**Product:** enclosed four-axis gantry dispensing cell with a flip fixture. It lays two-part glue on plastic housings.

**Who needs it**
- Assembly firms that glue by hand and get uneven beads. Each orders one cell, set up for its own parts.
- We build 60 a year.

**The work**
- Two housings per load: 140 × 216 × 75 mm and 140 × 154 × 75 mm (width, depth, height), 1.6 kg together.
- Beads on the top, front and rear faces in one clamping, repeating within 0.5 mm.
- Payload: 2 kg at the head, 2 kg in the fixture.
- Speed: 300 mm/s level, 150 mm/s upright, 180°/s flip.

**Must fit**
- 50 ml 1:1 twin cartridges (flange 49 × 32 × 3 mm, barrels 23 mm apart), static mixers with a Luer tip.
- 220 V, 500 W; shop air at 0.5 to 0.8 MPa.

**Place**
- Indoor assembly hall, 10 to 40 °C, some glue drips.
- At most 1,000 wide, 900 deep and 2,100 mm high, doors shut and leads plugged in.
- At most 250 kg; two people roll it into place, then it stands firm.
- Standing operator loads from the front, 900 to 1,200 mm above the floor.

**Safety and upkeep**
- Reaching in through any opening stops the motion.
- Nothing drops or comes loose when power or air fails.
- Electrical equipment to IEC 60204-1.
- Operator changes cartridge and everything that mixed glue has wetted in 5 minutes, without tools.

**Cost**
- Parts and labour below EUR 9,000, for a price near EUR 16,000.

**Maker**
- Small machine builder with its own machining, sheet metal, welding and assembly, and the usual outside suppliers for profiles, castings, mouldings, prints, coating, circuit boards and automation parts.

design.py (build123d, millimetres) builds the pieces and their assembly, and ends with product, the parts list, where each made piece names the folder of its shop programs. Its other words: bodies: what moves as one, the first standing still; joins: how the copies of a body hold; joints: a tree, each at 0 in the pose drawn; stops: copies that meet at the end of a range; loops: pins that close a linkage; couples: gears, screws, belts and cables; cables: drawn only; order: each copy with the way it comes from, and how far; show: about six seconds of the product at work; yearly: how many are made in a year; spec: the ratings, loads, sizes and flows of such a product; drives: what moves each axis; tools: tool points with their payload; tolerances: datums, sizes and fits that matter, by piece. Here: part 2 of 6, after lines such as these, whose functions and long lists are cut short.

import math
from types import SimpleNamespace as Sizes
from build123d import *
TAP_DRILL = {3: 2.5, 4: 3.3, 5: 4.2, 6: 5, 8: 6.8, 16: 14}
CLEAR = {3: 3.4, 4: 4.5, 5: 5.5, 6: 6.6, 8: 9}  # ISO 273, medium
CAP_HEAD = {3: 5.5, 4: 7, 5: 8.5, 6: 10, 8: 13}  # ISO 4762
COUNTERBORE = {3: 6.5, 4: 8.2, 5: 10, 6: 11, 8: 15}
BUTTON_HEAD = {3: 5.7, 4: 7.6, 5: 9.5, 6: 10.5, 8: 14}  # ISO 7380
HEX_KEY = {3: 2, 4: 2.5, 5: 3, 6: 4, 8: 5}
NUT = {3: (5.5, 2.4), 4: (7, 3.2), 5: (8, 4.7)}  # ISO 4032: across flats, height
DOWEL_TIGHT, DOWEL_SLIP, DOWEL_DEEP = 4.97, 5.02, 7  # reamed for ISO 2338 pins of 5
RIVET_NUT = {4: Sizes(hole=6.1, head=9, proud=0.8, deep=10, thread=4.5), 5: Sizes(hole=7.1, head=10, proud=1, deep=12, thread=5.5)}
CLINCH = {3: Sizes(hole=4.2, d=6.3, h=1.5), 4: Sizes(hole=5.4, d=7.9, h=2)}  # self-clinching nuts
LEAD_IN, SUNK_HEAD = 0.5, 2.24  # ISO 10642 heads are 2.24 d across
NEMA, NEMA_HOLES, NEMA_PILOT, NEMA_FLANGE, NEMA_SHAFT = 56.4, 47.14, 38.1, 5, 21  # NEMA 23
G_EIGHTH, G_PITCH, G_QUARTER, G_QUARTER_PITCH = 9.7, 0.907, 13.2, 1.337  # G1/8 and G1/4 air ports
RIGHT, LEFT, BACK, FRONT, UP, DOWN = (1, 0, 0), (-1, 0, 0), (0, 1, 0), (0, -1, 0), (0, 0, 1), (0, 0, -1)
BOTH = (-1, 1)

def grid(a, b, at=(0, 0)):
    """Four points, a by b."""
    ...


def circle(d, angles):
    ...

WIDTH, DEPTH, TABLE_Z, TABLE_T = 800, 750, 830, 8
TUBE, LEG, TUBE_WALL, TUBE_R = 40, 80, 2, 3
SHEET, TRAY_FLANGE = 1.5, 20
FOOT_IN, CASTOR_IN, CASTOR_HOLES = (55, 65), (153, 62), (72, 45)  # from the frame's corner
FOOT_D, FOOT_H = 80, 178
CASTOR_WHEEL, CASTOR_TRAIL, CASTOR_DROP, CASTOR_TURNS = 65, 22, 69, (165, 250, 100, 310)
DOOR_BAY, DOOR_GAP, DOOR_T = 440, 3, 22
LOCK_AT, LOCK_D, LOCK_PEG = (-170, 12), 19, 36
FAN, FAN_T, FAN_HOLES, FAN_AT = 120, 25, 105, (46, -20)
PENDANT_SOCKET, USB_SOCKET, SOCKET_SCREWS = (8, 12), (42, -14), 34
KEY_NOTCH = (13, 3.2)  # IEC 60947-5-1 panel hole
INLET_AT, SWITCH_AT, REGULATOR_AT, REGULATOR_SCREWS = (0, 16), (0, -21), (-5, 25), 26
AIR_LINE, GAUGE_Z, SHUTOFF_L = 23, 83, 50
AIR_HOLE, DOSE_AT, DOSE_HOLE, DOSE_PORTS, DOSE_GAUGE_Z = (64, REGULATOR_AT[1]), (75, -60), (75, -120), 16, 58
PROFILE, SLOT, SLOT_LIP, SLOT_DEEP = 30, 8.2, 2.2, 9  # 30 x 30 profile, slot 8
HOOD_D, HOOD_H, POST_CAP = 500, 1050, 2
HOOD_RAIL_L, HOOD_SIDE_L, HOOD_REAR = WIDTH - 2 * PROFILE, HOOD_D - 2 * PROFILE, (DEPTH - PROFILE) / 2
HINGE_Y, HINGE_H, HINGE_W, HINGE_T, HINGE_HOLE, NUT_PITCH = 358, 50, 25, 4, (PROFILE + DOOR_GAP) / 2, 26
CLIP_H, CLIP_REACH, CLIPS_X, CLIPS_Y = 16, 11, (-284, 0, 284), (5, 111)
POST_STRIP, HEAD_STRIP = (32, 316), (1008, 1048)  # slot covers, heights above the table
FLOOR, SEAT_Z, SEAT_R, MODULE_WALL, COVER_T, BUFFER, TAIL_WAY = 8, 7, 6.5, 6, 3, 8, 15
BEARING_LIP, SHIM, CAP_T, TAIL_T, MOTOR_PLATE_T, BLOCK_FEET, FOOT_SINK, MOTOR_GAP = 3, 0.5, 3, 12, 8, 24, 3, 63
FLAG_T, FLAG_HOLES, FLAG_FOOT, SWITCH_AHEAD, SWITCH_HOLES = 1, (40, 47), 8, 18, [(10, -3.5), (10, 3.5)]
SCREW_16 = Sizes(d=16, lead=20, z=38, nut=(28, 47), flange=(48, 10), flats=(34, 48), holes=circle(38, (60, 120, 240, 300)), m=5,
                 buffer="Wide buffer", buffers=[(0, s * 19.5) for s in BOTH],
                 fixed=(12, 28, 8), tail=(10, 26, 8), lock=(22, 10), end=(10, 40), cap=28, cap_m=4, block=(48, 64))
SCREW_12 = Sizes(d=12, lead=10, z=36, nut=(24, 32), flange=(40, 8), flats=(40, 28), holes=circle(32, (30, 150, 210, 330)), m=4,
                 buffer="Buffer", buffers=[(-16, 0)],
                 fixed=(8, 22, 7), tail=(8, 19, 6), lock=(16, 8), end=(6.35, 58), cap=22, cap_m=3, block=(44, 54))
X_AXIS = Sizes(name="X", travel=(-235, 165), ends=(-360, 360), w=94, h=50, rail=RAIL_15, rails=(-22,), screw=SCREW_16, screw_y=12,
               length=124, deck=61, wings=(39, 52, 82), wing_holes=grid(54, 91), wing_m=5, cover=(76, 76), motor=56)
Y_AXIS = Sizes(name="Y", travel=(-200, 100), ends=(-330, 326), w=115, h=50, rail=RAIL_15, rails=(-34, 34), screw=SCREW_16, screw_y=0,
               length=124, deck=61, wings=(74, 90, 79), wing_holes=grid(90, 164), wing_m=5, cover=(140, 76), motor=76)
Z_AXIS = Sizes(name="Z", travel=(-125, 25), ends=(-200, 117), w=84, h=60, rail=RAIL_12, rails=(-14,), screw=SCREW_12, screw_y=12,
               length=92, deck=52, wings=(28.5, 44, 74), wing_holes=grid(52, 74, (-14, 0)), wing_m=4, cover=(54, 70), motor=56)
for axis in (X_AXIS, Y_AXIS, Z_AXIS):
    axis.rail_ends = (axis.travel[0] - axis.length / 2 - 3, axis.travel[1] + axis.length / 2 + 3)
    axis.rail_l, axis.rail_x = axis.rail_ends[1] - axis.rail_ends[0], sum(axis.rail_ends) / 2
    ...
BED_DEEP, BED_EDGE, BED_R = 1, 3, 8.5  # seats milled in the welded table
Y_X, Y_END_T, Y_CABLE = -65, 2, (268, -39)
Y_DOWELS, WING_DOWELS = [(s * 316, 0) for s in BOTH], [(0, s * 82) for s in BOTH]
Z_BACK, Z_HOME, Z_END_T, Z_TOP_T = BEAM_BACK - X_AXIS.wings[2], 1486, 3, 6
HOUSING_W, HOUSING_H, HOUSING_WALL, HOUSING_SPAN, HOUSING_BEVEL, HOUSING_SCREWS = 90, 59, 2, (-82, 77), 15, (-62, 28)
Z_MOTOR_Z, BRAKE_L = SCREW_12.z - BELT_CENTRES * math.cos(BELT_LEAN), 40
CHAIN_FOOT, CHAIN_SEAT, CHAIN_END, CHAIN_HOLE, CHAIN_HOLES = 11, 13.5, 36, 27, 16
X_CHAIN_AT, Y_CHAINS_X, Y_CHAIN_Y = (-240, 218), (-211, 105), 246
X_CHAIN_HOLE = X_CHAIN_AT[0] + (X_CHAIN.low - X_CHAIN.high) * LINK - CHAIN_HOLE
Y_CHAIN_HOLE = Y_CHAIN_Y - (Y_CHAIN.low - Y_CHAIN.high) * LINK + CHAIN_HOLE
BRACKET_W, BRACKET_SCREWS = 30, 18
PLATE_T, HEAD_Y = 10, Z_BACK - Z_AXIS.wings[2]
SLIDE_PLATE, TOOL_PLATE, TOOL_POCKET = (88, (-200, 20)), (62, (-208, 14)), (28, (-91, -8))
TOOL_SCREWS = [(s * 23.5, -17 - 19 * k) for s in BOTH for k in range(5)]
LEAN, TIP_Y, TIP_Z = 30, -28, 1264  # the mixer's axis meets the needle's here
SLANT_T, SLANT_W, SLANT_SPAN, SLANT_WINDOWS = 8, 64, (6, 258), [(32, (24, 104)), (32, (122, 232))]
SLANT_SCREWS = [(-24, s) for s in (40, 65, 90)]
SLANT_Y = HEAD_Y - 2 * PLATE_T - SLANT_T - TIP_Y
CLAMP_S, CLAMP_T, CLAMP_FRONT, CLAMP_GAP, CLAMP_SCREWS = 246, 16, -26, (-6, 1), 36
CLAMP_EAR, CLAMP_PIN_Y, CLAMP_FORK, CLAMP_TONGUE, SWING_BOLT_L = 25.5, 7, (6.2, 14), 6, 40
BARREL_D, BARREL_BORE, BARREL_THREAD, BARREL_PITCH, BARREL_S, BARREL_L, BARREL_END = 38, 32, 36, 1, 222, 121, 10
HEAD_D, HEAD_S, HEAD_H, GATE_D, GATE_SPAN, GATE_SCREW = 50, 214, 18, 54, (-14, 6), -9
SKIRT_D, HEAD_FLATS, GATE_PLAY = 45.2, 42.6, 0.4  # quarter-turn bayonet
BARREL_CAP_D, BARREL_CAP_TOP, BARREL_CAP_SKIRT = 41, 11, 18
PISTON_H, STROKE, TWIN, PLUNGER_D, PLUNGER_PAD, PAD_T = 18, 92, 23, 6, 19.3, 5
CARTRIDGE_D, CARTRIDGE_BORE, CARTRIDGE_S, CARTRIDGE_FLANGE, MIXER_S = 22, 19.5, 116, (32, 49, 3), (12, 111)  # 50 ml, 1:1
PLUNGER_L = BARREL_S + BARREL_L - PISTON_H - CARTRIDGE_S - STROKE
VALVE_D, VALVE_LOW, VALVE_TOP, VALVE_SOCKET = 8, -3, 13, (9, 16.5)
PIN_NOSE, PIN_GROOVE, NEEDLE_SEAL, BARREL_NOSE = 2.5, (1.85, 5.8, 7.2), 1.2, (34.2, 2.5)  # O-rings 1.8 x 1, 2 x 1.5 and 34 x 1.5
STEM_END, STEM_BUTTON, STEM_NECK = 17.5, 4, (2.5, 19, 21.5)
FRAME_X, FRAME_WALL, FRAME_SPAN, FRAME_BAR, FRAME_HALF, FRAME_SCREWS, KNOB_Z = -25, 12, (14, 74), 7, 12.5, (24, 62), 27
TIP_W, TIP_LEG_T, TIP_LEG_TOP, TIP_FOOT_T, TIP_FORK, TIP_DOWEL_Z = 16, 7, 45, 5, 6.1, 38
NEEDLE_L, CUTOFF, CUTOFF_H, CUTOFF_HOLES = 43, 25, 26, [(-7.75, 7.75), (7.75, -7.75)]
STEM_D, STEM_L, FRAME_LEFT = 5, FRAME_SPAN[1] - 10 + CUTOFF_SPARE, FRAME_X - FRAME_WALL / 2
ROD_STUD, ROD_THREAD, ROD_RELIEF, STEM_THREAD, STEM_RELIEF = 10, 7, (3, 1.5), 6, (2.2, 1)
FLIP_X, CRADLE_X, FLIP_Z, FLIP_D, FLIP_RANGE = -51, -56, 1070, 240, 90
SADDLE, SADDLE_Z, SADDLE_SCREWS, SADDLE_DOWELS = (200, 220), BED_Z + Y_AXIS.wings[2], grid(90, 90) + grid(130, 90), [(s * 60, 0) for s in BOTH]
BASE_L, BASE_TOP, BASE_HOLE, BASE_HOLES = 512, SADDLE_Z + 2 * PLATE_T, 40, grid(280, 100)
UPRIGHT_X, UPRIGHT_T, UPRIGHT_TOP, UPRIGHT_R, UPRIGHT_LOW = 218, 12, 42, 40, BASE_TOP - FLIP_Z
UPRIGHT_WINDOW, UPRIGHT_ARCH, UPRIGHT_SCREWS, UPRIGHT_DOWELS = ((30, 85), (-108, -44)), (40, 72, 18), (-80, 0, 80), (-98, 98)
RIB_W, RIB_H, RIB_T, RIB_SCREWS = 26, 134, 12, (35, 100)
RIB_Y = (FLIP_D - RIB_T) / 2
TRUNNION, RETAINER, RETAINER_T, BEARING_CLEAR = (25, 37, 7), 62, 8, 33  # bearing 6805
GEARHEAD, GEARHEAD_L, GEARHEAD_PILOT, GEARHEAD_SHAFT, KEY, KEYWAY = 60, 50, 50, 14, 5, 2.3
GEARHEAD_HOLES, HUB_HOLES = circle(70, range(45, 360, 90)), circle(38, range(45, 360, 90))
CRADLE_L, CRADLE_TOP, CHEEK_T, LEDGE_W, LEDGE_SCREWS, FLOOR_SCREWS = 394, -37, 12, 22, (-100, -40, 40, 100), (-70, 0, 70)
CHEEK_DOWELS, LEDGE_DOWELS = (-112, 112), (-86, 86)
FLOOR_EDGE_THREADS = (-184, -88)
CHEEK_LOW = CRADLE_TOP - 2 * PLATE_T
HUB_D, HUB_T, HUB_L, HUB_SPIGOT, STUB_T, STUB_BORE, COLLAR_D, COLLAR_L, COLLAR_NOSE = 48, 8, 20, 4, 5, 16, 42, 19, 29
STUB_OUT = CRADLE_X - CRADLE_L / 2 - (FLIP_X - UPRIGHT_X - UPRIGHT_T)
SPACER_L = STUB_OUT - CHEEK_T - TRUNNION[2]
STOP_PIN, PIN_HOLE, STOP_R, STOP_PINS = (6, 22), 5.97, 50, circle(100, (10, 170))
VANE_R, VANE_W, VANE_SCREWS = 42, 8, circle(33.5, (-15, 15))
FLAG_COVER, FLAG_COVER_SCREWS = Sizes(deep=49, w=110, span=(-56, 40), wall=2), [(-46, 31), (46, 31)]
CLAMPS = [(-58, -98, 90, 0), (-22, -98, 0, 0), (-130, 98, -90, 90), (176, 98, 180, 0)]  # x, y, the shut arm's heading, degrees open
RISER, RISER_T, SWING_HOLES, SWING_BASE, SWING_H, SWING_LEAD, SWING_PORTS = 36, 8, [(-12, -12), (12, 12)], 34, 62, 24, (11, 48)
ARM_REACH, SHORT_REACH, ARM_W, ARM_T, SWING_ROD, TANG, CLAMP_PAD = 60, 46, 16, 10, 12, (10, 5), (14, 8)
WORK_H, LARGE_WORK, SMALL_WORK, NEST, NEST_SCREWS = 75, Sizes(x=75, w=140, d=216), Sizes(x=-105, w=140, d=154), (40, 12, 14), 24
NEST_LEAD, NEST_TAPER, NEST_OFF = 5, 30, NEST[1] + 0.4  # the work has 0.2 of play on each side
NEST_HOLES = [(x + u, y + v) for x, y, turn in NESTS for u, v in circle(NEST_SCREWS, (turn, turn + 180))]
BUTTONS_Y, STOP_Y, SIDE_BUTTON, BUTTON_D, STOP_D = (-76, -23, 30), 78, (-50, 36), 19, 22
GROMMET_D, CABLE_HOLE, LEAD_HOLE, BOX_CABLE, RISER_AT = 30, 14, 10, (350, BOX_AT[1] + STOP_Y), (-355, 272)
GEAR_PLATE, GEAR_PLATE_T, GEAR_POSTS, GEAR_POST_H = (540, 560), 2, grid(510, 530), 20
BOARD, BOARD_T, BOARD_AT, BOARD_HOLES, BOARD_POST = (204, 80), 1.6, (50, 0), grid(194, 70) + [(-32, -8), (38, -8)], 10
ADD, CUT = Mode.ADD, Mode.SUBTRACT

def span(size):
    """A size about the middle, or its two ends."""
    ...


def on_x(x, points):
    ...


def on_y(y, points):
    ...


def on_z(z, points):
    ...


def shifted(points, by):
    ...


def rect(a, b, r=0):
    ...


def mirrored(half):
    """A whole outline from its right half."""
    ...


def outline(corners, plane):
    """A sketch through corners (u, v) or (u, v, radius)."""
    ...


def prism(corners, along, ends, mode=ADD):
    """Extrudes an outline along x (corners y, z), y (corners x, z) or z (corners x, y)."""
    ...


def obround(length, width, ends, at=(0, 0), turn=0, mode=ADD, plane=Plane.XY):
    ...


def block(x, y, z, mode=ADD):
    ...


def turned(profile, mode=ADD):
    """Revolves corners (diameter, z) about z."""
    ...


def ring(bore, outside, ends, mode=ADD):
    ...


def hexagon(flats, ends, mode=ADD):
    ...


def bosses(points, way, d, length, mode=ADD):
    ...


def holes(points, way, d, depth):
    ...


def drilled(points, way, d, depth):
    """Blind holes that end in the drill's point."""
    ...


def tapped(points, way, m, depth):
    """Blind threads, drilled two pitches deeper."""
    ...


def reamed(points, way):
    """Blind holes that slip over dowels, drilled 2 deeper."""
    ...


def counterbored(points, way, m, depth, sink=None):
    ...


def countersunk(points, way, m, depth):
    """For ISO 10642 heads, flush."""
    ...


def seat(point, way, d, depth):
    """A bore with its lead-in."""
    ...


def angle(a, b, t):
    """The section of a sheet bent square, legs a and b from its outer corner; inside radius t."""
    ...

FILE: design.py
def carriage(axis):
    """Sits on the guide blocks, holds the ball nut, and reaches round the cover with two wings."""
    screw, half, side, under = axis.screw, axis.length / 2, axis.w / 2 - MODULE_WALL - 1, SEAT_Z + axis.rail.top
    inner, outer, top = axis.wings
    with BuildPart() as slide:
        prism(mirrored([(side, under), (side, axis.h + 1.5), (outer, axis.h + 1.5), (outer, top), (inner, top), (inner, axis.deck)]), "x", axis.length)
        if screw is SCREW_16:
            block(axis.length, (axis.screw_y - 16.5, axis.screw_y + 16.5), (16, under))
        else:
            block((SLIDE_PLATE[1][1], half), 2 * outer, (axis.h + 4, top), CUT)
        seat((-half, axis.screw_y, screw.z), RIGHT, screw.nut[0], screw.nut[1] + 0.5)
        holes([(-half, axis.screw_y, screw.z)], RIGHT, screw.d + 2, axis.length)
        tapped(on_x(-half, shifted(screw.holes, (axis.screw_y, screw.z))), RIGHT, screw.m, 2 * screw.m + 1.5)
        tapped([(half, axis.switch[1] - FLAG_FOOT, z) for z in FLAG_HOLES], LEFT, 3, 6)
        holes([(x, y, under) for at in axis.blocks for x, y in grid(*axis.rail.holes, at)], UP, CLEAR[axis.rail.m], axis.deck - under)
        tapped(on_z(top, axis.wing_holes), DOWN, axis.wing_m, 2 * axis.wing_m + 0.5)
        if axis is Y_AXIS:
            reamed(on_z(top, WING_DOWELS), DOWN)
    return slide.part


def make_x_carriage():
    return carriage(X_AXIS)


def make_y_carriage():
    return carriage(Y_AXIS)


def make_z_carriage():
    return carriage(Z_AXIS)


def stand(screw, ends, width, top, m=5):
    """A block across the channel, about the screw's axis, screwed on from below."""
    prism(rect(width, (SEAT_Z - screw.z, top - screw.z), 1), "x", ends)
    tapped([(sum(ends) / 2, s * BLOCK_FEET / 2, SEAT_Z - screw.z) for s in BOTH], UP, m, 9.5)


def bearing_block(screw):
    _, outside, width = screw.fixed
    thick = BEARING_LIP + 2 * width + SHIM
    with BuildPart() as housing:
        stand(screw, (0, thick), *screw.block)
        seat((thick, 0, 0), LEFT, outside, 2 * width + SHIM)  # H7 for the angular contact pair
        holes([(0, 0, 0)], RIGHT, outside - 4, thick)
        tapped(on_x(thick, grid(screw.cap, screw.cap)), LEFT, screw.cap_m, 8.5)
        holes(on_x(0, screw.buffers), RIGHT, 4, thick)
    return housing.part


def make_bearing_block():
    return bearing_block(SCREW_16)


def make_z_bearing_block():
    return bearing_block(SCREW_12)


def bearing_cap(screw):
    with BuildPart() as cap:
        prism(rect(screw.cap + 12, screw.cap + 12, 5), "x", (0, CAP_T))
        holes([(0, 0, 0)], RIGHT, screw.fixed[1] - 4, CAP_T)
        holes(on_x(0, grid(screw.cap, screw.cap)), RIGHT, CLEAR[screw.cap_m], CAP_T)
    return cap.part


def make_bearing_cap():
    return bearing_cap(SCREW_16)


def make_z_bearing_cap():
    return bearing_cap(SCREW_12)


def tail_block(screw):
    with BuildPart() as housing:
        stand(screw, (-TAIL_T, 0), *screw.block)
        seat((-TAIL_T, 0, 0), RIGHT, screw.tail[1], TAIL_T)  # H7 right through: the bearing floats both ways
        holes(on_x(0, screw.buffers), LEFT, 4, TAIL_T)
    return housing.part


def make_tail_block():
    return tail_block(SCREW_16)


def make_z_tail_block():
    return tail_block(SCREW_12)


def make_motor_plate():
    with BuildPart() as plate:  # NEMA 23 face
        stand(SCREW_16, (-MOTOR_PLATE_T, 0), 56, SCREW_16.z + 28, 4)
        seat((0, 0, 0), LEFT, NEMA_PILOT + 0.1, MOTOR_PLATE_T)
        holes(on_x(0, grid(NEMA_HOLES, NEMA_HOLES)), LEFT, 4, MOTOR_PLATE_T)
    return plate.part


def make_home_flag():
    with BuildPart() as flag:
        prism(angle(SWITCH_AHEAD + 4, -FLAG_FOOT - 5.5, FLAG_T), "z", (FLAG_HOLES[0] - 4.5, FLAG_HOLES[1] + 4.5))
        block((SWITCH_AHEAD - 6, SWITCH_AHEAD + 4), (-FLAG_T, 0), (SEAT_Z + BOARD_POST + 8, FLAG_HOLES[0]))
        holes([(0, -FLAG_FOOT - FLAG_T / 2, z) for z in FLAG_HOLES], RIGHT, CLEAR[3], FLAG_T)
    return flag.part


def housing_outline(inset):
    side, back, front, bevel = HOUSING_W / 2 - inset, HOUSING_SPAN[0] + inset, HOUSING_SPAN[1] - inset, HOUSING_BEVEL - 0.6 * inset
    return mirrored([(side, back, 2), (side, front - bevel, 2), (side - bevel, front, 2)])


def make_z_top_plate():
    inset = HOUSING_WALL + 0.3
    with BuildPart() as plate:
        prism(housing_outline(inset), "x", (0, Z_TOP_T))
        holes([(0, Z_AXIS.screw_y, SCREW_12.z)], RIGHT, 12, Z_TOP_T)
        holes(on_x(0, Z_AXIS.ports + Z_AXIS.beads), RIGHT, CLEAR[3], Z_TOP_T)
        obround(NEMA_PILOT + 4.4, NEMA_PILOT + 0.4, (0, Z_TOP_T), (0, Z_MOTOR_Z), 90, CUT, Plane.YZ)  # the motor slides to tension the belt
        for at in grid(NEMA_HOLES, NEMA_HOLES, (0, Z_MOTOR_Z)):
            obround(CLEAR[4] + 4, CLEAR[4], (0, Z_TOP_T), at, 90, CUT, Plane.YZ)
        for s in BOTH:
            tapped([(Z_TOP_T / 2, s * (HOUSING_W / 2 - inset), z) for z in HOUSING_SCREWS], (0, -s, 0), 3, 7)
        tapped([(Z_TOP_T / 2, s * BRACKET_SCREWS / 2 - X_CHAIN_HOLE, HOUSING_SPAN[0] + inset) for s in BOTH], UP, 3, 7)
    return plate.part


def make_belt_housing():
    with BuildPart() as housing:
        prism(housing_outline(0), "x", (0, HOUSING_H))
        fillet(housing.edges().group_by(Axis.X)[-1], 1.5)
        prism(housing_outline(HOUSING_WALL), "x", (0, HOUSING_H - HOUSING_WALL), CUT)
        holes([(Z_TOP_T / 2, -HOUSING_W / 2, z) for z in HOUSING_SCREWS], BACK, CLEAR[3], HOUSING_W)
        block((0, Z_TOP_T + 3), (-X_CHAIN_HOLE - BRACKET_W / 2 - 1, -X_CHAIN_HOLE + BRACKET_W / 2 + 1), (HOUSING_SPAN[0], HOUSING_SPAN[0] + HOUSING_WALL), CUT)
    return housing.part


# ================================================================ dispensing head
TOOL = Pos(0, TIP_Y, TIP_Z) * Rot(0, LEAN, 0)  # z runs up the mixer, cartridge and cylinder
SLANT_BOLTS = [(p.X, p.Z - Z_HOME) for p in ((TOOL * Pos(t, 0, s)).position for t, s in SLANT_SCREWS)]


def make_slide_plate():
    with BuildPart() as plate:
        prism(rect(*SLIDE_PLATE, 4), "y", (-PLATE_T, 0))
        counterbored([(y, -PLATE_T, x) for x, y in Z_AXIS.wing_holes], BACK, 4, PLATE_T)
        holes(on_y(0, TOOL_SCREWS), FRONT, 4, PLATE_T)
    return plate.part


def make_tool_plate():
    with BuildPart() as plate:
        prism(rect(*TOOL_PLATE, 3), "y", (-PLATE_T, 0))
        prism(rect(*TOOL_POCKET, 5.5), "y", (-PLATE_T, -3), CUT)
        counterbored(on_y(-PLATE_T, TOOL_SCREWS), BACK, 4, PLATE_T)
        holes(on_y(0, SLANT_BOLTS), FRONT, 5, PLATE_T)
        countersunk([(FRAME_X, 0, TIP_Z + z - Z_HOME) for z in FRAME_SCREWS], FRONT, 4, PLATE_T)
    return plate.part


def make_slant_plate():
    side, (low, high) = SLANT_W / 2, SLANT_SPAN
    with BuildPart() as plate:
        prism([(-side, low + 28, 2), (-side / 2, low, 2), (side, low + 14, 2), (side, high, 2), (-side, high, 2)], "y", (0, SLANT_T))
        for window in SLANT_WINDOWS:
            prism(rect(*window, 7), "y", (0, SLANT_T), CUT)
        holes(on_y(0, SLANT_SCREWS), BACK, CLEAR[5], SLANT_T)
        holes([(s * CLAMP_SCREWS / 2, 0, CLAMP_S) for s in BOTH], BACK, CLEAR[5], SLANT_T)
    return plate.part


def make_barrel_clamp():
    """The rear half of a split clamp, forked for the strap's hinge and the swing bolt."""
    with BuildPart() as clamp:
        prism(rect(SLANT_W, (CLAMP_GAP[1], SLANT_Y), 2), "z", CLAMP_T)
        ring(0, BARREL_D, CLAMP_T, CUT)
        block(SLANT_W, (0, CLAMP_FORK[1]), CLAMP_FORK[0], CUT)
        holes([(s * CLAMP_EAR, CLAMP_PIN_Y, CLAMP_T / 2) for s in BOTH], DOWN, DOWEL_TIGHT, CLAMP_T)
        tapped([(s * CLAMP_SCREWS / 2, SLANT_Y, 0) for s in BOTH], FRONT, 5, 9.5)
    return clamp.part


STRAP_SLOT = rect((CLAMP_EAR - 3, SLANT_W / 2 + 6), 6, 2.9)


def make_clamp_strap():
    """Swings open, so that the gun comes out to the front with its cartridge, mixer and tip."""
    side, knuckle = SLANT_W / 2, CLAMP_PIN_Y + 6.5
    with BuildPart() as strap:
        prism([(-side, CLAMP_FRONT, 2), (side, CLAMP_FRONT, 2), (side, CLAMP_GAP[0]), (0, CLAMP_GAP[0]), (0, 0), (-BARREL_D / 2, 0),
               (-BARREL_D / 2, knuckle, 6), (-side, knuckle, 6)], "z", CLAMP_T)
        ring(0, BARREL_D, CLAMP_T, CUT)
        for s in BOTH:
            block(SLANT_W, (CLAMP_GAP[0], knuckle), (s * CLAMP_TONGUE / 2, s * CLAMP_T / 2), CUT)
        prism(STRAP_SLOT, "y", (CLAMP_FRONT, 0), CUT)
        holes([(-CLAMP_EAR, CLAMP_PIN_Y, CLAMP_T / 2)], DOWN, 5.1, CLAMP_T)
    return strap.part


def barrel_profile():
    """One end of the barrel's outside: nose for the cap's seal, thread, taper for the clamp."""
    nose, length = BARREL_NOSE
    return [(nose - 0.4, 0), (nose, LEAD_IN), (nose, length), (BARREL_THREAD, length + 0.9), (BARREL_THREAD, BARREL_END + 2.5), (BARREL_D, BARREL_END + 4)]


def make_cylinder_barrel():
    end = [(BARREL_BORE, 1.2), (BARREL_BORE + 1, 0), *barrel_profile()]
    with BuildPart() as barrel:
        turned(end + [(d, BARREL_L - z) for d, z in reversed(end)])
    return barrel.part


THREAD_RELIEF = (BARREL_THREAD + 0.6, 3)


def make_cylinder_cap():
    with BuildPart() as cap:
        turned([(G_EIGHTH, 0), (BARREL_THREAD, 0), (BARREL_THREAD, -BARREL_END), (BARREL_D + 0.4, -BARREL_END), (BARREL_D + 0.4, -BARREL_CAP_SKIRT),
                (BARREL_CAP_D, -BARREL_CAP_SKIRT), (BARREL_CAP_D, BARREL_CAP_TOP - 1), (BARREL_CAP_D - 2, BARREL_CAP_TOP), (G_EIGHTH, BARREL_CAP_TOP)])
        ring(0, THREAD_RELIEF[0], (-THREAD_RELIEF[1], 0), CUT)
    return cap.part


HEAD_NECK, HEAD_SLOT, FLATS_TOP = (HEAD_FLATS - 0.2, CARTRIDGE_FLANGE[2], GATE_SPAN[1] + 0.5), CARTRIDGE_FLANGE[0] + GATE_PLAY, 4


def make_cylinder_head():
    """Its slotted skirt keys the cartridge; the gate's lugs pass the two flats and turn over the collar."""
    floor, low, collar, (neck, above, under) = BARREL_S - HEAD_S, GATE_SPAN[0], CARTRIDGE_FLANGE[1], HEAD_NECK
    with BuildPart() as head:
        turned([(0, low), (SKIRT_D - 2, low), (SKIRT_D, low + 1), (SKIRT_D, 0), (collar, 0), (collar, above), (neck, above), (neck, under), (HEAD_D, under),
                (HEAD_D, under + 3), (BARREL_D + 2, HEAD_H), (BARREL_THREAD, HEAD_H), (BARREL_THREAD, floor), (0, floor)])
        ring(0, THREAD_RELIEF[0], (floor, floor + THREAD_RELIEF[1]), CUT)
        block(HEAD_SLOT, HEAD_D, (low, 0), CUT)
        for s in BOTH:
            block((s * HEAD_FLATS / 2, s * HEAD_D), HEAD_D, (low, FLATS_TOP), CUT)
        holes([(0, s * TWIN / 2, 0) for s in BOTH], UP, PLUNGER_D + 0.2, floor)
        holes([(13, 0, 0)], UP, 2, floor)  # breather under the piston
        drilled([(neck / 2, 0, (above + under) / 2)], LEFT, 2, 10)
    return head.part


GATE_GROOVE = (CARTRIDGE_FLANGE[1] + GATE_PLAY, -CARTRIDGE_FLANGE[2], CARTRIDGE_FLANGE[2] + GATE_PLAY / 2)


def gate_mouth():
    """The opening between the two lugs."""
    with BuildSketch(Plane.XY.offset(GATE_SPAN[1])) as mouth:
        Circle(HEAD_D / 2)
        Rectangle(GATE_D, HEAD_FLATS + 2 * GATE_PLAY, mode=Mode.INTERSECT)
        fillet(mouth.vertices(), 3.5)
    return mouth.sketch


def make_cartridge_gate():
    """A bayonet ring: its groove takes the flange of a 50 ml twin cartridge and the head's collar."""
    d, low, high = GATE_GROOVE
    with BuildPart() as gate:
        ring(HEAD_FLATS, GATE_D, GATE_SPAN)
        ring(0, SKIRT_D + GATE_PLAY, (GATE_SPAN[0], low), CUT)
        ring(0, d, (low, high), CUT)
        extrude(gate_mouth(), amount=high - 0.5 - GATE_SPAN[1], mode=CUT)
        holes([(GATE_D / 2, 0, GATE_SCREW)], LEFT, 4, 6)
    return gate.part


PISTON_D, PISTON_GROOVE = BARREL_BORE - 0.2, (28.6, 12.5, 15.2)  # O-ring 28 x 2: root diameter, from, to


def make_piston():
    with BuildPart() as piston:
        turned([(0, 0), (PISTON_D, 0), (PISTON_D, PISTON_H - LEAD_IN), (PISTON_D - 2 * LEAD_IN, PISTON_H), (0, PISTON_H)])
        ring(PISTON_GROOVE[0], BARREL_BORE, PISTON_GROOVE[1:], CUT)
        tapped([(0, s * TWIN / 2, 0) for s in BOTH], UP, 4, ROD_STUD + 1.2)
    return piston.part


def stud_profile(m, shoulder, length, relief):
    """A threaded end, from its tip down to the relief at the shoulder."""
    (root, width), tip = relief, shoulder + length
    return [(0, tip), (root, tip), (m, tip - (m - root) / 2), (m, shoulder + width), (root, shoulder + width), (root, shoulder)]


def make_plunger_rod():
    with BuildPart() as rod:
        turned([*stud_profile(4, PLUNGER_L, ROD_STUD, ROD_RELIEF), (PLUNGER_D, PLUNGER_L), (PLUNGER_D, PAD_T), (0, PAD_T)])
        tapped([(0, 0, PAD_T)], UP, 3, ROD_THREAD)
    return rod.part


def make_plunger_pad():
    with BuildPart() as pad:
        turned([(0, 0), (PLUNGER_PAD - 1, 0), (PLUNGER_PAD, LEAD_IN), (PLUNGER_PAD, PAD_T), (0, PAD_T)])
        countersunk([(0, 0, 0)], UP, 3, PAD_T)
    return pad.part


def make_valve_frame():
    (low, top), wall = FRAME_SPAN, (FRAME_X - FRAME_WALL / 2, FRAME_X + FRAME_WALL / 2)
    back = SLANT_Y + SLANT_T
    with BuildPart() as frame:
        prism([(wall[0], low), (-5, low), (-5, low + FRAME_BAR), (wall[1], low + FRAME_BAR, 5.5), (wall[1], top - FRAME_BAR, 5.5),
               (FRAME_HALF, top - FRAME_BAR), (FRAME_HALF, top), (wall[0], top)], "y", (-FRAME_HALF, FRAME_HALF))
        block(wall, (FRAME_HALF, back), FRAME_SPAN)
        tapped([(FRAME_X, back, z) for z in FRAME_SCREWS], FRONT, 4, 11.5)
        holes([(0, 0, top)], DOWN, 7, FRAME_BAR)
        holes(on_z(top, CUTOFF_HOLES), DOWN, CLEAR[3], FRAME_BAR)
        block((FRAME_LEFT, FRAME_LEFT + TIP_LEG_T), TIP_W + 0.1, FRAME_SPAN, CUT)  # groove and dowel place the tip bracket
        holes([(FRAME_LEFT, 0, TIP_DOWEL_Z)], RIGHT, DOWEL_TIGHT, FRAME_WALL)
        holes([(FRAME_LEFT, 0, KNOB_Z)], RIGHT, 4, FRAME_WALL + 1)
    return frame.part


TIP_SLOT = rect(TIP_FORK, (-TIP_W / 2 - 6, TIP_FORK / 2), 3)


def make_tip_bracket():
    """The tip valve slides into its fork from the front, and the needle's hub nips it there."""
    inner, under = FRAME_LEFT + TIP_LEG_T, VALVE_LOW - TIP_FOOT_T
    with BuildPart() as bracket:
        prism([(FRAME_LEFT, under), (9, under), (9, VALVE_LOW), (inner, VALVE_LOW, 3.5), (inner, TIP_LEG_TOP), (FRAME_LEFT, TIP_LEG_TOP)], "y", TIP_W)
        prism(TIP_SLOT, "z", (under, VALVE_LOW), CUT)
        holes([(FRAME_LEFT, 0, TIP_DOWEL_Z)], RIGHT, DOWEL_SLIP, TIP_LEG_T)
        holes([(FRAME_LEFT, 0, KNOB_Z)], RIGHT, CLEAR[4], TIP_LEG_T)
    return bracket.part


def make_valve_stem():
    """Stays dry: the tip valve's own pin clips onto its neck."""
    neck, low, high = STEM_NECK
    with BuildPart() as stem:
        turned([(0, STEM_END), (STEM_BUTTON, STEM_END), (STEM_BUTTON, low), (neck, low), (neck, high), (STEM_D, high), (STEM_D, STEM_L),
                *reversed(stud_profile(3, STEM_L, STEM_THREAD, STEM_RELIEF))])
    return stem.part


# ================================================================ flip unit
def make_saddle():
    with BuildPart() as saddle:
        prism(rect(*SADDLE, 3), "z", (0, PLATE_T))
        counterbored([(y, x, PLATE_T) for x, y in Y_AXIS.wing_holes], DOWN, 5, PLATE_T)
        holes(on_z(0, SADDLE_SCREWS), UP, 6, PLATE_T)
        holes([(y, x, 0) for x, y in WING_DOWELS], UP, DOWEL_TIGHT, PLATE_T)
        holes(on_z(0, SADDLE_DOWELS), UP, DOWEL_SLIP, PLATE_T)
    return saddle.part


UPRIGHT_BOLTS = [(s * (UPRIGHT_X + UPRIGHT_T / 2), y) for s in BOTH for y in UPRIGHT_SCREWS] + grid(2 * (UPRIGHT_X + UPRIGHT_T) + RIB_W, 2 * RIB_Y)
UPRIGHT_PINS = [(s * (UPRIGHT_X + UPRIGHT_T / 2), y) for s in BOTH for y in UPRIGHT_DOWELS]
BASE_PINS = shifted(SADDLE_DOWELS, (Y_X - FLIP_X, 0))


def make_flip_base():
    with BuildPart() as base:
        prism(rect(BASE_L, FLIP_D, 1), "z", (-PLATE_T, 0))
        holes(on_z(0, BASE_HOLES), DOWN, BASE_HOLE, PLATE_T)
        counterbored(on_z(0, shifted(SADDLE_SCREWS, (Y_X - FLIP_X, 0))), DOWN, 6, PLATE_T)
        counterbored(on_z(-PLATE_T, UPRIGHT_BOLTS), UP, 5, PLATE_T)
        holes(on_z(0, UPRIGHT_PINS + BASE_PINS), DOWN, DOWEL_TIGHT, PLATE_T)
        holes([(x - FLIP_X + s * CHAIN_HOLES / 2, Y_CHAIN_HOLE, 0) for x in Y_CHAINS_X for s in BOTH], DOWN, 4, PLATE_T)
    return base.part


RIB_BOLTS = [(s * RIB_Y, UPRIGHT_LOW + z) for s in BOTH for z in RIB_SCREWS]


def upright_plate(arch=()):
    (near, far), high = UPRIGHT_WINDOW
    prism(mirrored([*arch, (FLIP_D / 2, UPRIGHT_LOW), (FLIP_D / 2, UPRIGHT_TOP, UPRIGHT_R)]), "x", (0, UPRIGHT_T))
    for s in BOTH:
        prism(rect((s * near, s * far), high, 9), "x", (0, UPRIGHT_T), CUT)
    holes([(0, 0, 0)], RIGHT, BEARING_CLEAR, UPRIGHT_T)
    counterbored(on_x(0, GEARHEAD_HOLES), RIGHT, 5, UPRIGHT_T)
    counterbored(on_x(0, RIB_BOLTS), RIGHT, 4, UPRIGHT_T)
    tapped([(UPRIGHT_T / 2, y, UPRIGHT_LOW) for y in UPRIGHT_SCREWS], UP, 5, 13)
    reamed([(UPRIGHT_T / 2, y, UPRIGHT_LOW) for y in UPRIGHT_DOWELS], UP)


def make_flip_upright():
    a, b, rise = UPRIGHT_ARCH  # the air tubes pass here, below the cradle's sweep
    with BuildPart() as upright:
        upright_plate([(a, UPRIGHT_LOW), (a, UPRIGHT_LOW + rise, 7), (b, UPRIGHT_LOW + rise, 7), (b, UPRIGHT_LOW)])
        seat((UPRIGHT_T, 0, 0), LEFT, TRUNNION[1], TRUNNION[2])  # H7 for a 6805 bearing
        holes(on_x(0, FLAG_COVER_SCREWS), RIGHT, 4, UPRIGHT_T)
        tapped([(UPRIGHT_T, VANE_R + v, -u) for u, v in SWITCH_HOLES], LEFT, 3, 7)
    return upright.part


def make_drive_upright():
    with BuildPart() as upright:
        upright_plate()
        seat((UPRIGHT_T, 0, 0), LEFT, GEARHEAD_PILOT, 3.5)  # H7 for the gearhead's pilot
        holes(on_x(0, STOP_PINS), RIGHT, PIN_HOLE, UPRIGHT_T)  # reamed
    return upright.part


def make_upright_rib():
    with BuildPart() as rib:
        prism([(0, 0), (RIB_W, 0), (RIB_W, RIB_H - 30), (RIB_W / 2, RIB_H), (0, RIB_H)], "y", RIB_T)
        tapped([(0, 0, z) for z in RIB_SCREWS], RIGHT, 4, 10)
        tapped([(RIB_W / 2, 0, 0)], UP, 5, 13)
    return rib.part

def make_bearing_retainer():
    with BuildPart() as retainer:
        prism(rect(RETAINER, RETAINER, 6), "x", (0, RETAINER_T))
        holes([(0, 0, 0)], RIGHT, BEARING_CLEAR, RETAINER_T)
        holes(on_x(0, GEARHEAD_HOLES), RIGHT, CLEAR[5], RETAINER_T)
    return retainer.part


def make_cradle_cheek():
    with BuildPart() as cheek:
        prism(mirrored([(FLIP_D / 2, CHEEK_LOW, 2), (FLIP_D / 2, UPRIGHT_TOP, UPRIGHT_R)]), "x", (0, CHEEK_T))
        seat((CHEEK_T, 0, 0), LEFT, TRUNNION[0], CHEEK_T)
        holes(on_x(0, HUB_HOLES), RIGHT, 4, CHEEK_T)
        holes([(0, 0, -STOP_R)], RIGHT, PIN_HOLE, CHEEK_T)  # reamed
        counterbored([(CHEEK_T, y, CHEEK_LOW + PLATE_T / 2) for y in LEDGE_SCREWS], LEFT, 4, CHEEK_T)
        holes([(0, y, CHEEK_LOW + PLATE_T / 2) for y in CHEEK_DOWELS], RIGHT, DOWEL_TIGHT, CHEEK_T)
        holes(on_x(0, GEARHEAD_HOLES), RIGHT, COUNTERBORE[5], CHEEK_T)  # the key reaches the upright's screws through these
    return cheek.part


def make_cradle_ledge():
    with BuildPart() as ledge:
        block((-LEDGE_W, 0), FLIP_D - 2, (0, PLATE_T))
        counterbored([(-LEDGE_W / 2, y, 0) for y in FLOOR_SCREWS], UP, 5, PLATE_T)
        tapped([(0, y, PLATE_T / 2) for y in LEDGE_SCREWS], LEFT, 4, 10)
        reamed([(0, y, PLATE_T / 2) for y in CHEEK_DOWELS], LEFT)
        holes([(-LEDGE_W / 2, y, 0) for y in LEDGE_DOWELS], UP, DOWEL_TIGHT, PLATE_T)
    return ledge.part


SWING_BOLTS = [p for x, y, *_ in CLAMPS for p in shifted(SWING_HOLES, (x, y))]
FLOOR_BOLTS = [(s * (CRADLE_L - LEDGE_W) / 2, y) for s in BOTH for y in FLOOR_SCREWS]
FLOOR_PINS = [(s * (CRADLE_L - LEDGE_W) / 2, y) for s in BOTH for y in LEDGE_DOWELS]


def make_cradle_floor():
    with BuildPart() as floor:
        block(CRADLE_L, FLIP_D, (-PLATE_T, 0))
        holes(on_z(0, FLOOR_BOLTS), DOWN, 5, PLATE_T)
        holes(on_z(0, FLOOR_PINS), DOWN, DOWEL_SLIP, PLATE_T)
        tapped([(x, -FLIP_D / 2, -PLATE_T / 2) for x in FLOOR_EDGE_THREADS], BACK, 4, 8)
        counterbored(on_z(-PLATE_T, NEST_HOLES + SWING_BOLTS), UP, 4, PLATE_T)
    return floor.part


JOURNAL = TRUNNION[0] - 0.02


def make_drive_hub():
    with BuildPart() as hub:
        turned([(0, HUB_L), (27, HUB_L), (28, HUB_L - LEAD_IN), (28, HUB_T), (HUB_D, HUB_T), (HUB_D, 0), (JOURNAL, 0), (JOURNAL, LEAD_IN - HUB_SPIGOT),
                (JOURNAL - 1, -HUB_SPIGOT), (0, -HUB_SPIGOT)])
        seat((0, 0, HUB_L), DOWN, GEARHEAD_SHAFT, HUB_L + HUB_SPIGOT)
        block((0, GEARHEAD_SHAFT / 2 + KEYWAY), KEY, (-HUB_SPIGOT, HUB_L), CUT)  # DIN 6885 keyway
        holes(on_z(0, HUB_HOLES), UP, CLEAR[4], HUB_T)
        for way in (RIGHT, BACK):  # set screws on the key and on the shaft
            holes([(0, 0, HUB_T / 2)], way, 4, HUB_D / 2)
    return hub.part


STUB_L = STUB_OUT + COLLAR_L - 1


def make_hollow_stub():
    with BuildPart() as stub:
        turned([(STUB_BORE, 1.5 - STUB_T), (STUB_BORE + 3, -STUB_T), (HUB_D, -STUB_T), (HUB_D, 0), (JOURNAL, 0), (JOURNAL, STUB_L - LEAD_IN),
                (JOURNAL - 1, STUB_L), (STUB_BORE + 3, STUB_L), (STUB_BORE, STUB_L - 1.5)])
        holes(on_z(0, HUB_HOLES), DOWN, CLEAR[4], STUB_T)
    return stub.part


def make_stub_spacer():
    with BuildPart() as spacer:
        ring(TRUNNION[0] + 0.1, COLLAR_NOSE, (0, SPACER_L))
    return spacer.part


def make_flag_collar():
    with BuildPart() as collar:
        turned([(0, 0), (COLLAR_NOSE, 0), (COLLAR_NOSE, RETAINER_T + 1), (COLLAR_D, RETAINER_T + 1), (COLLAR_D, COLLAR_L), (0, COLLAR_L)])
        seat((0, 0, 0), UP, TRUNNION[0], COLLAR_L)
        holes([(-COLLAR_D / 2, 0, COLLAR_L - 5)], RIGHT, 4, 10)
        tapped(on_z(COLLAR_L, VANE_SCREWS), DOWN, 3, 6)
    return collar.part


def make_flip_flag():
    with BuildPart() as flag:
        prism([(u + VANE_R + 0.5, *rest) for u, *rest in angle(12 - VANE_R, -11, FLAG_T)], "y", 16)
        for s in BOTH:
            block((22, VANE_R + 1), (s * VANE_W / 2, s * 8), (-11, 0), CUT)
        holes(on_z(0, VANE_SCREWS), DOWN, CLEAR[3], FLAG_T)
    return flag.part


def make_flag_cover():
    c = FLAG_COVER
    with BuildPart() as cover:
        prism(rect(c.w, c.span, 10), "x", (0, c.deep))
        fillet(cover.edges().group_by(Axis.X)[-1], 3)
        prism(rect(c.w - 2 * c.wall, (c.span[0] + c.wall, c.span[1] - c.wall), 8), "x", (0, c.deep - c.wall), CUT)
        bosses(on_x(0, FLAG_COVER_SCREWS), RIGHT, 15, c.deep - c.wall)
        counterbored(on_x(c.deep, FLAG_COVER_SCREWS), LEFT, 4, c.deep, c.deep - 4)
        block((0, c.deep - 3.5), 36, (c.span[0], c.span[0] + c.wall), CUT)  # tubes and the switch lead leave here
    return cover.part


def make_nest_block():
    """The taper leads the work in from +y."""
    length, width, high = NEST
    back = NEST_LEAD * math.tan(math.radians(NEST_TAPER))
    with BuildPart() as nest:
        prism(rect(length, width, 2), "z", (0, high))
        prism([(width / 2, high - NEST_LEAD), (width / 2, high), (width / 2 - back, high)], "x", length, CUT)
        tapped([(s * NEST_SCREWS / 2, 0, 0) for s in BOTH], UP, 4, 10)
    return nest.part


def riser_block(clamps):
    """Lies under clamps that stand at these x."""
    with BuildPart() as riser:
        prism(rect((clamps[0] - RISER / 2, clamps[-1] + RISER / 2), RISER, 1), "z", (0, RISER_T))
        holes([(x + u, v, 0) for x in clamps for u, v in SWING_HOLES], UP, CLEAR[4], RISER_T)
    return riser.part


def make_clamp_riser():
    return riser_block([0])


def make_twin_riser():
    return riser_block([0, CLAMPS[1][0] - CLAMPS[0][0]])


def clamp_arm(reach):
    with BuildPart() as arm:
        prism(rect((-10, reach + 7), ARM_W, 3), "z", (0, ARM_T))
        obround(SWING_ROD + 0.1, TANG[0] + 0.1, (0, TANG[1]), mode=CUT)  # keyed on the rod's flats
        holes([(0, 0, 0)], UP, CLEAR[5], ARM_T)
        holes([(reach, 0, 0)], UP, 4, ARM_T)
    return arm.part


def make_clamp_arm():
    return clamp_arm(ARM_REACH)


def make_short_clamp_arm():
    return clamp_arm(SHORT_REACH)


# ================================================================ bought: fasteners
SCREW_STANDARDS = {"Cap": "ISO4762", "Button": "ISO7380", "Panel": "ISO7380", "Countersunk": "ISO10642", "Set": "ISO4026"}


def make_screw(kind, m, length):
    with BuildPart() as screw:
        head = {"ISO4762": [(m, 0), (CAP_HEAD[m], 0), (CAP_HEAD[m], m)],
                "ISO7380": [(m, 0), (BUTTON_HEAD[m], 0), (0.9 * BUTTON_HEAD[m], 0.22 * m), (0.78 * m, 0.55 * m)],
                "ISO10642": [(m, -0.62 * m), (SUNK_HEAD * m, 0)], "ISO4026": [(m, 0)]}[SCREW_STANDARDS[kind]]
        top = head[-1][1]
        turned([(0, -length), (m, -length), *head, (0, top)])
        hexagon(HEX_KEY[m] + {"Cap": 0.5 + (m > 4) / 2, "Set": -0.5}.get(kind, 0), (top - 0.45 * m, top), CUT)
    return screw.part


def make_nut(m):
    with BuildPart() as nut:
        hexagon(NUT[m][0], (0, NUT[m][1]))
        ring(0, m, (0, NUT[m][1]), CUT)
    return nut.part


def make_nylon_insert_nut():
    with BuildPart() as nut:
        hexagon(NUT[4][0], (0, NUT[4][1]))
        turned([(0, 0), (6.6, 0), (6.6, 5, 0.5), (0, 5)])
        ring(0, 4, (0, 5), CUT)
    return nut.part


def make_rivet_nut(m):
    """Swollen to its hole; the collar that folds behind the wall is left out"""
    n = RIVET_NUT[m]
    with BuildPart() as nut:
        turned([(m, -n.deep), (n.hole, -n.deep), (n.hole, 0), (n.head, 0), (n.head, n.proud), (m + 0.6, n.proud), (m + 0.6, n.thread - n.deep), (m, n.thread - n.deep)])
    return nut.part


def make_clinch_nut(m):
    with BuildPart() as nut:
        ring(m, CLINCH[m].d, (0, CLINCH[m].h))
        ring(m, CLINCH[m].hole, (-0.9, 0))
    return nut.part


def panel_nut(d, flats, height):
    with BuildPart() as nut:
        hexagon(flats, (0, height))
        ring(0, d, (0, height), CUT)
    return nut.part


def make_mains_nut():
    return panel_nut(STOP_D, 27, 3)


def make_socket_nut():
    return panel_nut(12, 14, 2)


def make_earth_stud():
    with BuildPart() as stud:
        turned([(0, 0), (6.5, 0), (6.5, 1), (5, 1), (5, 10), (0, 10)])
    return stud.part


def sleeve(bore, outside, length):
    with BuildPart() as part:
        ring(bore, outside, (0, length))
    return part.part


def make_dowel(d, length):
    with BuildPart() as dowel:
        ring(0, d, (0, length))
        chamfer(dowel.edges().filter_by(GeomType.CIRCLE), LEAD_IN)
    return dowel.part


def make_stop_pin():
    return make_dowel(*STOP_PIN)


def make_pivot_washer():
    return sleeve(6.2, 12, DOOR_GAP - RIVET_NUT[5].proud)


def make_door_pivot():
    with BuildPart() as screw:
        turned([(0, -12), (5, -12), (5, 0), (6, 0), (6, 4), (10, 4), (10, 8.5), (0, 8.5)])
        hexagon(3, (6, 8.5), CUT)
    return screw.part


def make_plate_standoff():
    with BuildPart() as post:
        hexagon(10, (0, GEAR_POST_H))
        ring(0, 5, (0, GEAR_POST_H), CUT)
    return post.part


def make_standoff():
    with BuildPart() as post:
        hexagon(5.5, (0, BOARD_POST))
        ring(0, 3, (-5, 0))
        ring(0, 3, (2, BOARD_POST), CUT)
    return post.part


def studded_pad(d, high):
    with BuildPart() as pad:
        turned([(0, -7), (4, -7), (4, 0), (d, 0), (d - 1, high), (0, high)])
    return pad.part


def make_buffer():
    return studded_pad(8, BUFFER)


def make_wide_buffer():
    return studded_pad(10, BUFFER)


def make_clamp_pad():
    return studded_pad(*CLAMP_PAD)


def cable_bush(hole, wall=TABLE_T):
    """Its slit shank snaps behind the wall."""
    with BuildPart() as bush:
        turned([(hole - 2, -wall - 2), (hole - 0.6, -wall - 2), (hole + 0.8, -wall), (hole - 0.1, -wall), (hole - 0.1, 0), (hole + 3, 0), (hole + 2, 1.5), (hole - 2, 1.5)])
        for x, y in ((1.5, hole + 2), (hole + 2, 1.5)):
            block(x, y, (-wall - 2, 0), CUT)
    return bush.part


def make_grommet():
    """Its skin closes round each cable that is pushed through it; the piercings are left out"""
    d, under = GROMMET_D, -TABLE_T
    with BuildPart() as grommet:
        turned([(0, 1.5), (d - 3, 1.5), (d - 3, under - 2), (d - 1, under - 2), (d + 1.4, under), (d, under), (d, 0), (d + 5, 0), (d + 3, 2), (0, 2)])
    return grommet.part


def make_cable_grommet():
    return cable_bush(CABLE_HOLE)


def make_bed_grommet():
    d, under = CABLE_HOLE, BED_DEEP - TABLE_T - FLOOR
    with BuildPart() as grommet:
        turned([(d - 3, under - 2), (d - 1, under - 2), (d + 1.4, under), (d, under), (d, 0), (d + 4, 0), (d + 2, 1.5), (d - 3, 1.5)])
    return grommet.part


def make_lead_grommet():
    return cable_bush(LEAD_HOLE, SEAT_Z)


def make_hose_grommet():
    with BuildPart() as grommet:
        turned(rect((CABLE_HOLE - 3, CABLE_HOLE + 5), (-SHEET - 1.5, 1.5), 1))
        ring(CABLE_HOLE, CABLE_HOLE + 6, (-SHEET, 0), CUT)
    return grommet.part


def wings(boss, across, high):
    turned([(0, 0), (boss, 0), (0.8 * boss, high / 2), (0, high / 2)])
    prism(mirrored([(0.4 * boss, 1), (across / 2, 0.45 * high, 2), (across / 2, high, 2), (0.3 * across, high, 2), (0.3 * boss, 0.4 * high)]), "y", 2)


def make_wing_screw():
    with BuildPart() as screw:
        wings(8, 20, 10.5)
        ring(0, 4, (-8, 0))
    return screw.part


def make_wing_nut():
    with BuildPart() as nut:
        wings(10, 25, 13)
        ring(0, 5, (0, 13), CUT)
    return nut.part


def make_swing_bolt():
    with BuildPart() as bolt:
        ring(0, 12, CLAMP_TONGUE)
        bosses([(0, 0, 0)], FRONT, 5, SWING_BOLT_L)
        ring(0, 5.05, CLAMP_TONGUE, CUT)
    return bolt.part


def make_tip_knob():
    with BuildPart() as knob:
        turned([(0, -16), (4, -16), (4, 0), (11, 0), (11, 11), (20, 11, 1), (20, 21, 2), (0, 21)])
        holes(on_z(11, circle(24, range(0, 360, 60))), UP, 6.5, 10)
    return knob.part


# ================================================================ bought: feet, lock, fans, sockets
def make_levelling_foot():
    with BuildPart() as foot:
        turned([(0, 9), (FOOT_D, 9), (FOOT_D, 17), (30, 36), (16, 36), (16, FOOT_H), (0, FOOT_H)])
        hexagon(24, (36, 50))
    return foot.part


def make_foot_pad():
    with BuildPart() as pad:
        turned([(0, 0), (FOOT_D - 2, 0, 2), (FOOT_D - 2, 9), (0, 9)])
    return pad.part


def make_castor_plate():
    with BuildPart() as plate:
        prism(rect(94, 66, 8), "z", (-3, 0))
        turned([(0, -3), (52, -3), (52, -11), (12, -11), (12, -17.1), (20, -17.1), (18, -20), (0, -20)])
        holes(on_z(0, grid(*CASTOR_HOLES)), DOWN, CLEAR[8], 3)
    return plate.part


def make_castor_fork():
    with BuildPart() as fork:
        prism([(-24, -11), (-24, -34), (CASTOR_TRAIL - 8, -CASTOR_DROP - 12, 8), (CASTOR_TRAIL + 14, -CASTOR_DROP - 12, 8), (24, -11)], "y", 46)
        ring(0, 12.2, (-17, -11), CUT)
        block(120, 39, (-100, -17), CUT)
        bosses([(CASTOR_TRAIL, -23, -CASTOR_DROP)], BACK, 7.9, 46)
        for s in BOTH:
            bosses([(CASTOR_TRAIL, s * 23, -CASTOR_DROP)], (0, s, 0), 13, 4)
    return fork.part


def make_castor_wheel():
    with BuildPart() as wheel:
        turned([(8, -19), (CASTOR_WHEEL, -17, 5), (CASTOR_WHEEL, 17, 5), (8, 19)])
    return wheel.part


def make_castor_bolt():
    with BuildPart() as bolt:
        ring(0, 8, (-12, 0))
        hexagon(13, (0, 5.3))
    return bolt.part


TONGUE_Z = -TUBE - 1  # clears the welded and coated mullion


def make_lock_case():
    with BuildPart() as case:
        obround(82, 28, (0, 4), (0, -LOCK_AT[1]), 90)
        chamfer(case.edges().group_by(Axis.Z)[-1], 1.5)
        bosses([(0, -LOCK_PEG, 4)], UP, 15, 2)
        bosses([(0, -LOCK_PEG, 0)], DOWN, 6, 4)
        ring(0, LOCK_D, (-20, 0))
        ring(0, 10.1, (-20, 4), CUT)
    return case.part


def make_lock_handle():
    with BuildPart() as handle:
        turned([(0, TONGUE_Z), (10, TONGUE_Z), (10, 4), (19, 4), (17, 9), (0, 9)])
        prism([(13, 9), (11, 17, 2), (-22, 26, 2), (-24, 21), (-9, 9)], "x", 13)
        block(6, 6, (TONGUE_Z - 2.8, TONGUE_Z))
        ring(0, 4, (TONGUE_Z - 3, TONGUE_Z + 8), CUT)
    return handle.part


def make_lock_nut():
    return panel_nut(LOCK_D, 22, 3)


def make_lock_tongue():
    with BuildPart() as tongue:
        prism(rect((-64, 10), 20, 5), "z", (TONGUE_Z - 3, TONGUE_Z))
        block(6.1, 6.1, (TONGUE_Z - 3, TONGUE_Z), CUT)
    return tongue.part


def make_fan():
    with BuildPart() as fan:
        prism(rect(FAN, FAN, 6), "z", (-FAN_T, 0))
        ring(42, FAN - 5, (-FAN_T, 0), CUT)
        block(FAN - 2, 5, (-3, 0))
        block(5, FAN - 2, (-3, 0))
        with Locations(*[Rot(0, 0, 360 / 7 * k) * Pos(36, 0, -14) * Rot(35, 0, 0) for k in range(7)]):
            Box(38, 28, 1.5)
        holes(on_z(0, grid(FAN_HOLES, FAN_HOLES)), DOWN, CLEAR[4], FAN_T)
    return fan.part


def make_fan_guard():
    reach = FAN_HOLES / math.sqrt(2)
    with BuildPart() as guard:
        for d in range(32, FAN, 14):
            turned([(d - 2, 5), (d, 4), (d + 2, 5), (d, 6)])
        ring(0, 22, (3.4, 5))
        spoke = mirrored([(60, 4.6), (66, 1.6), (reach, 1.6)])[:3] + [(reach, 0), (65.5, 0), (59.5, 3), (0, 3), (0, 4.6)]
        for a in range(45, 360, 90):
            extrude(outline(spoke, Plane.XZ.rotated((0, 0, a))), amount=0.9, both=True)
        bosses(on_z(0, grid(FAN_HOLES, FAN_HOLES)), UP, 9, 1.6)
        holes(on_z(0, grid(FAN_HOLES, FAN_HOLES)), UP, CLEAR[4], 1.6)
    return guard.part


def panel_barrel(d, bezel, high, deep):
    """A round part that a nut holds in a panel hole; the 22 mm size has a nib against turning."""
    turned([(0, high), (bezel, high), (bezel, 0), (d, 0), (d, -deep), (0, -deep)])
    if d == STOP_D:
        block((0, KEY_NOTCH[0] - 0.3), KEY_NOTCH[1] - 0.3, (0.2 - SHEET, 0))


def make_mains_inlet():
    with BuildPart() as inlet:
        panel_barrel(STOP_D, 32, 4, 20)
        ring(0, 24, (4, 16))
    return inlet.part


def make_mains_plug():
    with BuildPart() as plug:
        turned([(24, 5), (33, 5), (33, 24), (28, 26), (28, 54), (22, 58), (22, 62), (26, 62), (26, 76), (18, 82), (0, 82), (0, 16), (24, 16)])
    return plug.part


def make_main_switch():
    with BuildPart() as switch:
        panel_barrel(STOP_D, 29, 22, 34)
        prism([(-13, 22), (13, 22), (11, 46, 3), (-11, 46, 3)], "y", 9)
    return switch.part


def make_pendant_socket():
    with BuildPart() as socket:
        prism(rect(SOCKET_SCREWS + 8, 16, 2), "z", (-4, 0))
        obround(24, 12, (-16, SHEET))
        block(15, 6, (-8, SHEET), CUT)
        holes(on_z(0, circle(SOCKET_SCREWS, (0, 180))), DOWN, 3, 4)
    return socket.part


def make_program_socket():
    with BuildPart() as socket:
        panel_barrel(12, 16, 3, 14)
        block(8, 3, (-4, 3), CUT)
    return socket.part


def make_lead_plug():
    with BuildPart() as plug:
        prism(mirrored([(13, 0), (13, 26, 3), (6, 36)]), "y", 14)
        turned([(0, 36), (11, 36), (8, 50), (0, 50)])
        block(15, 6, (-8, 0))
    return plug.part


def gauge_case(dial):
    ring(0, 14, (0, dial))
    ring(0, 44, (dial - 24, dial + 2))
    ring(0, 39, (dial, dial + 1), CUT)
    ring(0, 37, (dial, dial + 2), CUT)


def make_filter_regulator():
    with BuildPart() as body:
        prism(rect(40, (0, 44), 4), "y", 44)
        bosses([(0, 22, AIR_LINE)], BACK, 32, 42)
        bosses([(0, 22, AIR_LINE)], BACK, 38, 6)
        gauge_case(GAUGE_Z)
        holes([(-20, 0, AIR_LINE)], RIGHT, G_QUARTER, 11)
        bosses([(20, 0, AIR_LINE)], RIGHT, 15, 18)
        holes([(38, 0, AIR_LINE)], LEFT, 8, 14)
        holes(on_z(0, circle(REGULATOR_SCREWS, (0, 180))), UP, 4, 9)
    return body.part


LEVER_SPAN = (24, 28)
LEVER_SQUARE = (LEVER_SPAN, 6, (SHUTOFF_L / 2 - 3, SHUTOFF_L / 2 + 3))


def make_shutoff_valve():
    with BuildPart() as valve:
        turned([(0, -9), (G_QUARTER, -9), (G_QUARTER, 0), (19, 0), (19, SHUTOFF_L), (0, SHUTOFF_L)])
        for ends in ((0, 12), (SHUTOFF_L - 12, SHUTOFF_L)):
            hexagon(20, ends)
        bosses([(0, 0, SHUTOFF_L / 2)], RIGHT, 10, LEVER_SPAN[0])
        block(*LEVER_SQUARE)
        bosses([(LEVER_SPAN[1], 0, SHUTOFF_L / 2)], RIGHT, 10, 4)
        ring(0, 8, (-9, SHUTOFF_L), CUT)
        ring(0, G_QUARTER, (SHUTOFF_L - 11, SHUTOFF_L), CUT)
    return valve.part


def make_shutoff_lever():
    with BuildPart() as lever:
        prism(rect((-64, 7), (SHUTOFF_L / 2 - 7, SHUTOFF_L / 2 + 7), 5), "x", LEVER_SPAN)
        block(*LEVER_SQUARE, CUT)
    return lever.part


def make_air_inlet():
    with BuildPart() as fitting:
        turned([(0, -9), (G_QUARTER, -9), (G_QUARTER, 0), (16, 0), (16, 21, 2), (0, 21)])
        bosses([(0, 0, 12)], RIGHT, 14, 36)
        holes([(36, 0, 12)], LEFT, 8, 36)
        ring(0, 7, (-9, 12), CUT)
    return fitting.part


def make_dose_regulator():
    with BuildPart() as body:
        prism(rect(36, (0, 32), 3), "y", 36)
        bosses([(0, 18, 16)], BACK, 28, 38)
        gauge_case(DOSE_GAUGE_Z)
        bosses([(x, -18, AIR_LINE) for x in span(DOSE_PORTS)], FRONT, 10, 12)
        holes([(x, -30, AIR_LINE) for x in span(DOSE_PORTS)], BACK, 4, 9)
        holes(on_z(0, circle(REGULATOR_SCREWS, (0, 180))), UP, 4, 9)
    return body.part


def make_filter_bowl():
    with BuildPart() as bowl:
        turned([(0, 0), (36, 0), (36, 72, 10), (9, 72), (9, 88), (0, 88)])
    return bowl.part


def make_gauge_dial():
    with BuildPart() as dial:
        ring(0, 39, (0, 1))
        with Locations((0, 0, 1)), PolarLocations(16, 11, -45, 297):
            Box(4, 0.6, 0.6, mode=CUT)
        block(1, (-3, 13), (1, 1.5))
    return dial.part


def make_dose_dial():
    return make_gauge_dial()


# ================================================================ bought: hood fittings
SLOT_FOOT = mirrored([(5, -SLOT_LIP - 5), (7.5, -SLOT_LIP - 2.5), (7.5, -SLOT_LIP)])


def slot_nut(length, screws):
    with BuildPart() as nut:
        prism(SLOT_FOOT, "y", length)
        holes([(0, y, -SLOT_LIP) for y in screws], DOWN, 5, 5)
    return nut.part


def make_slot_nut():
    return slot_nut(18, (0,))


def make_twin_slot_nut():
    return slot_nut(NUT_PITCH + 14, span(NUT_PITCH))


def make_post_cap():
    with BuildPart() as cap:
        prism(rect(PROFILE, PROFILE, 2), "z", (0, POST_CAP))
        barbs = [(TAP_DRILL[8] + over, z + up) for z in (-8, -5) for over, up in ((-0.4, 0), (0.06, 1.5), (0.06, 2), (-0.4, 2))]  # as they sit, crushed from 7.1
        turned([(0, -8), *barbs, (TAP_DRILL[8] - 0.4, 0), (0, 0)])
    return cap.part


def slot_strip(length):
    leg = SLOT / 2 - 0.05
    with BuildPart() as strip:
        prism(mirrored([(5, 0.8), (5.5, 0), (leg, 0), (leg, -SLOT_LIP), (leg + 0.5, -SLOT_LIP), (leg - 0.3, -4), (leg - 0.8, -4), (leg - 0.8, 0)]), "y", length)
    return strip.part


def make_post_strip():
    return slot_strip(POST_STRIP)


def make_head_strip():
    return slot_strip(HEAD_STRIP)


def make_rail_strip():
    return slot_strip(HOOD_RAIL_L - 2)


def make_roof_clip():
    with BuildPart() as clip:
        prism(rect(24, (0, 20), 3), "y", CLIP_H)
        block(12, SLOT - 0.2, (-SLOT_LIP, 0))
        prism(SLOT_FOOT, "x", 12)
        holes([(0, -CLIP_H / 2, CLIP_REACH)], BACK, 5, CLIP_H)
    return clip.part
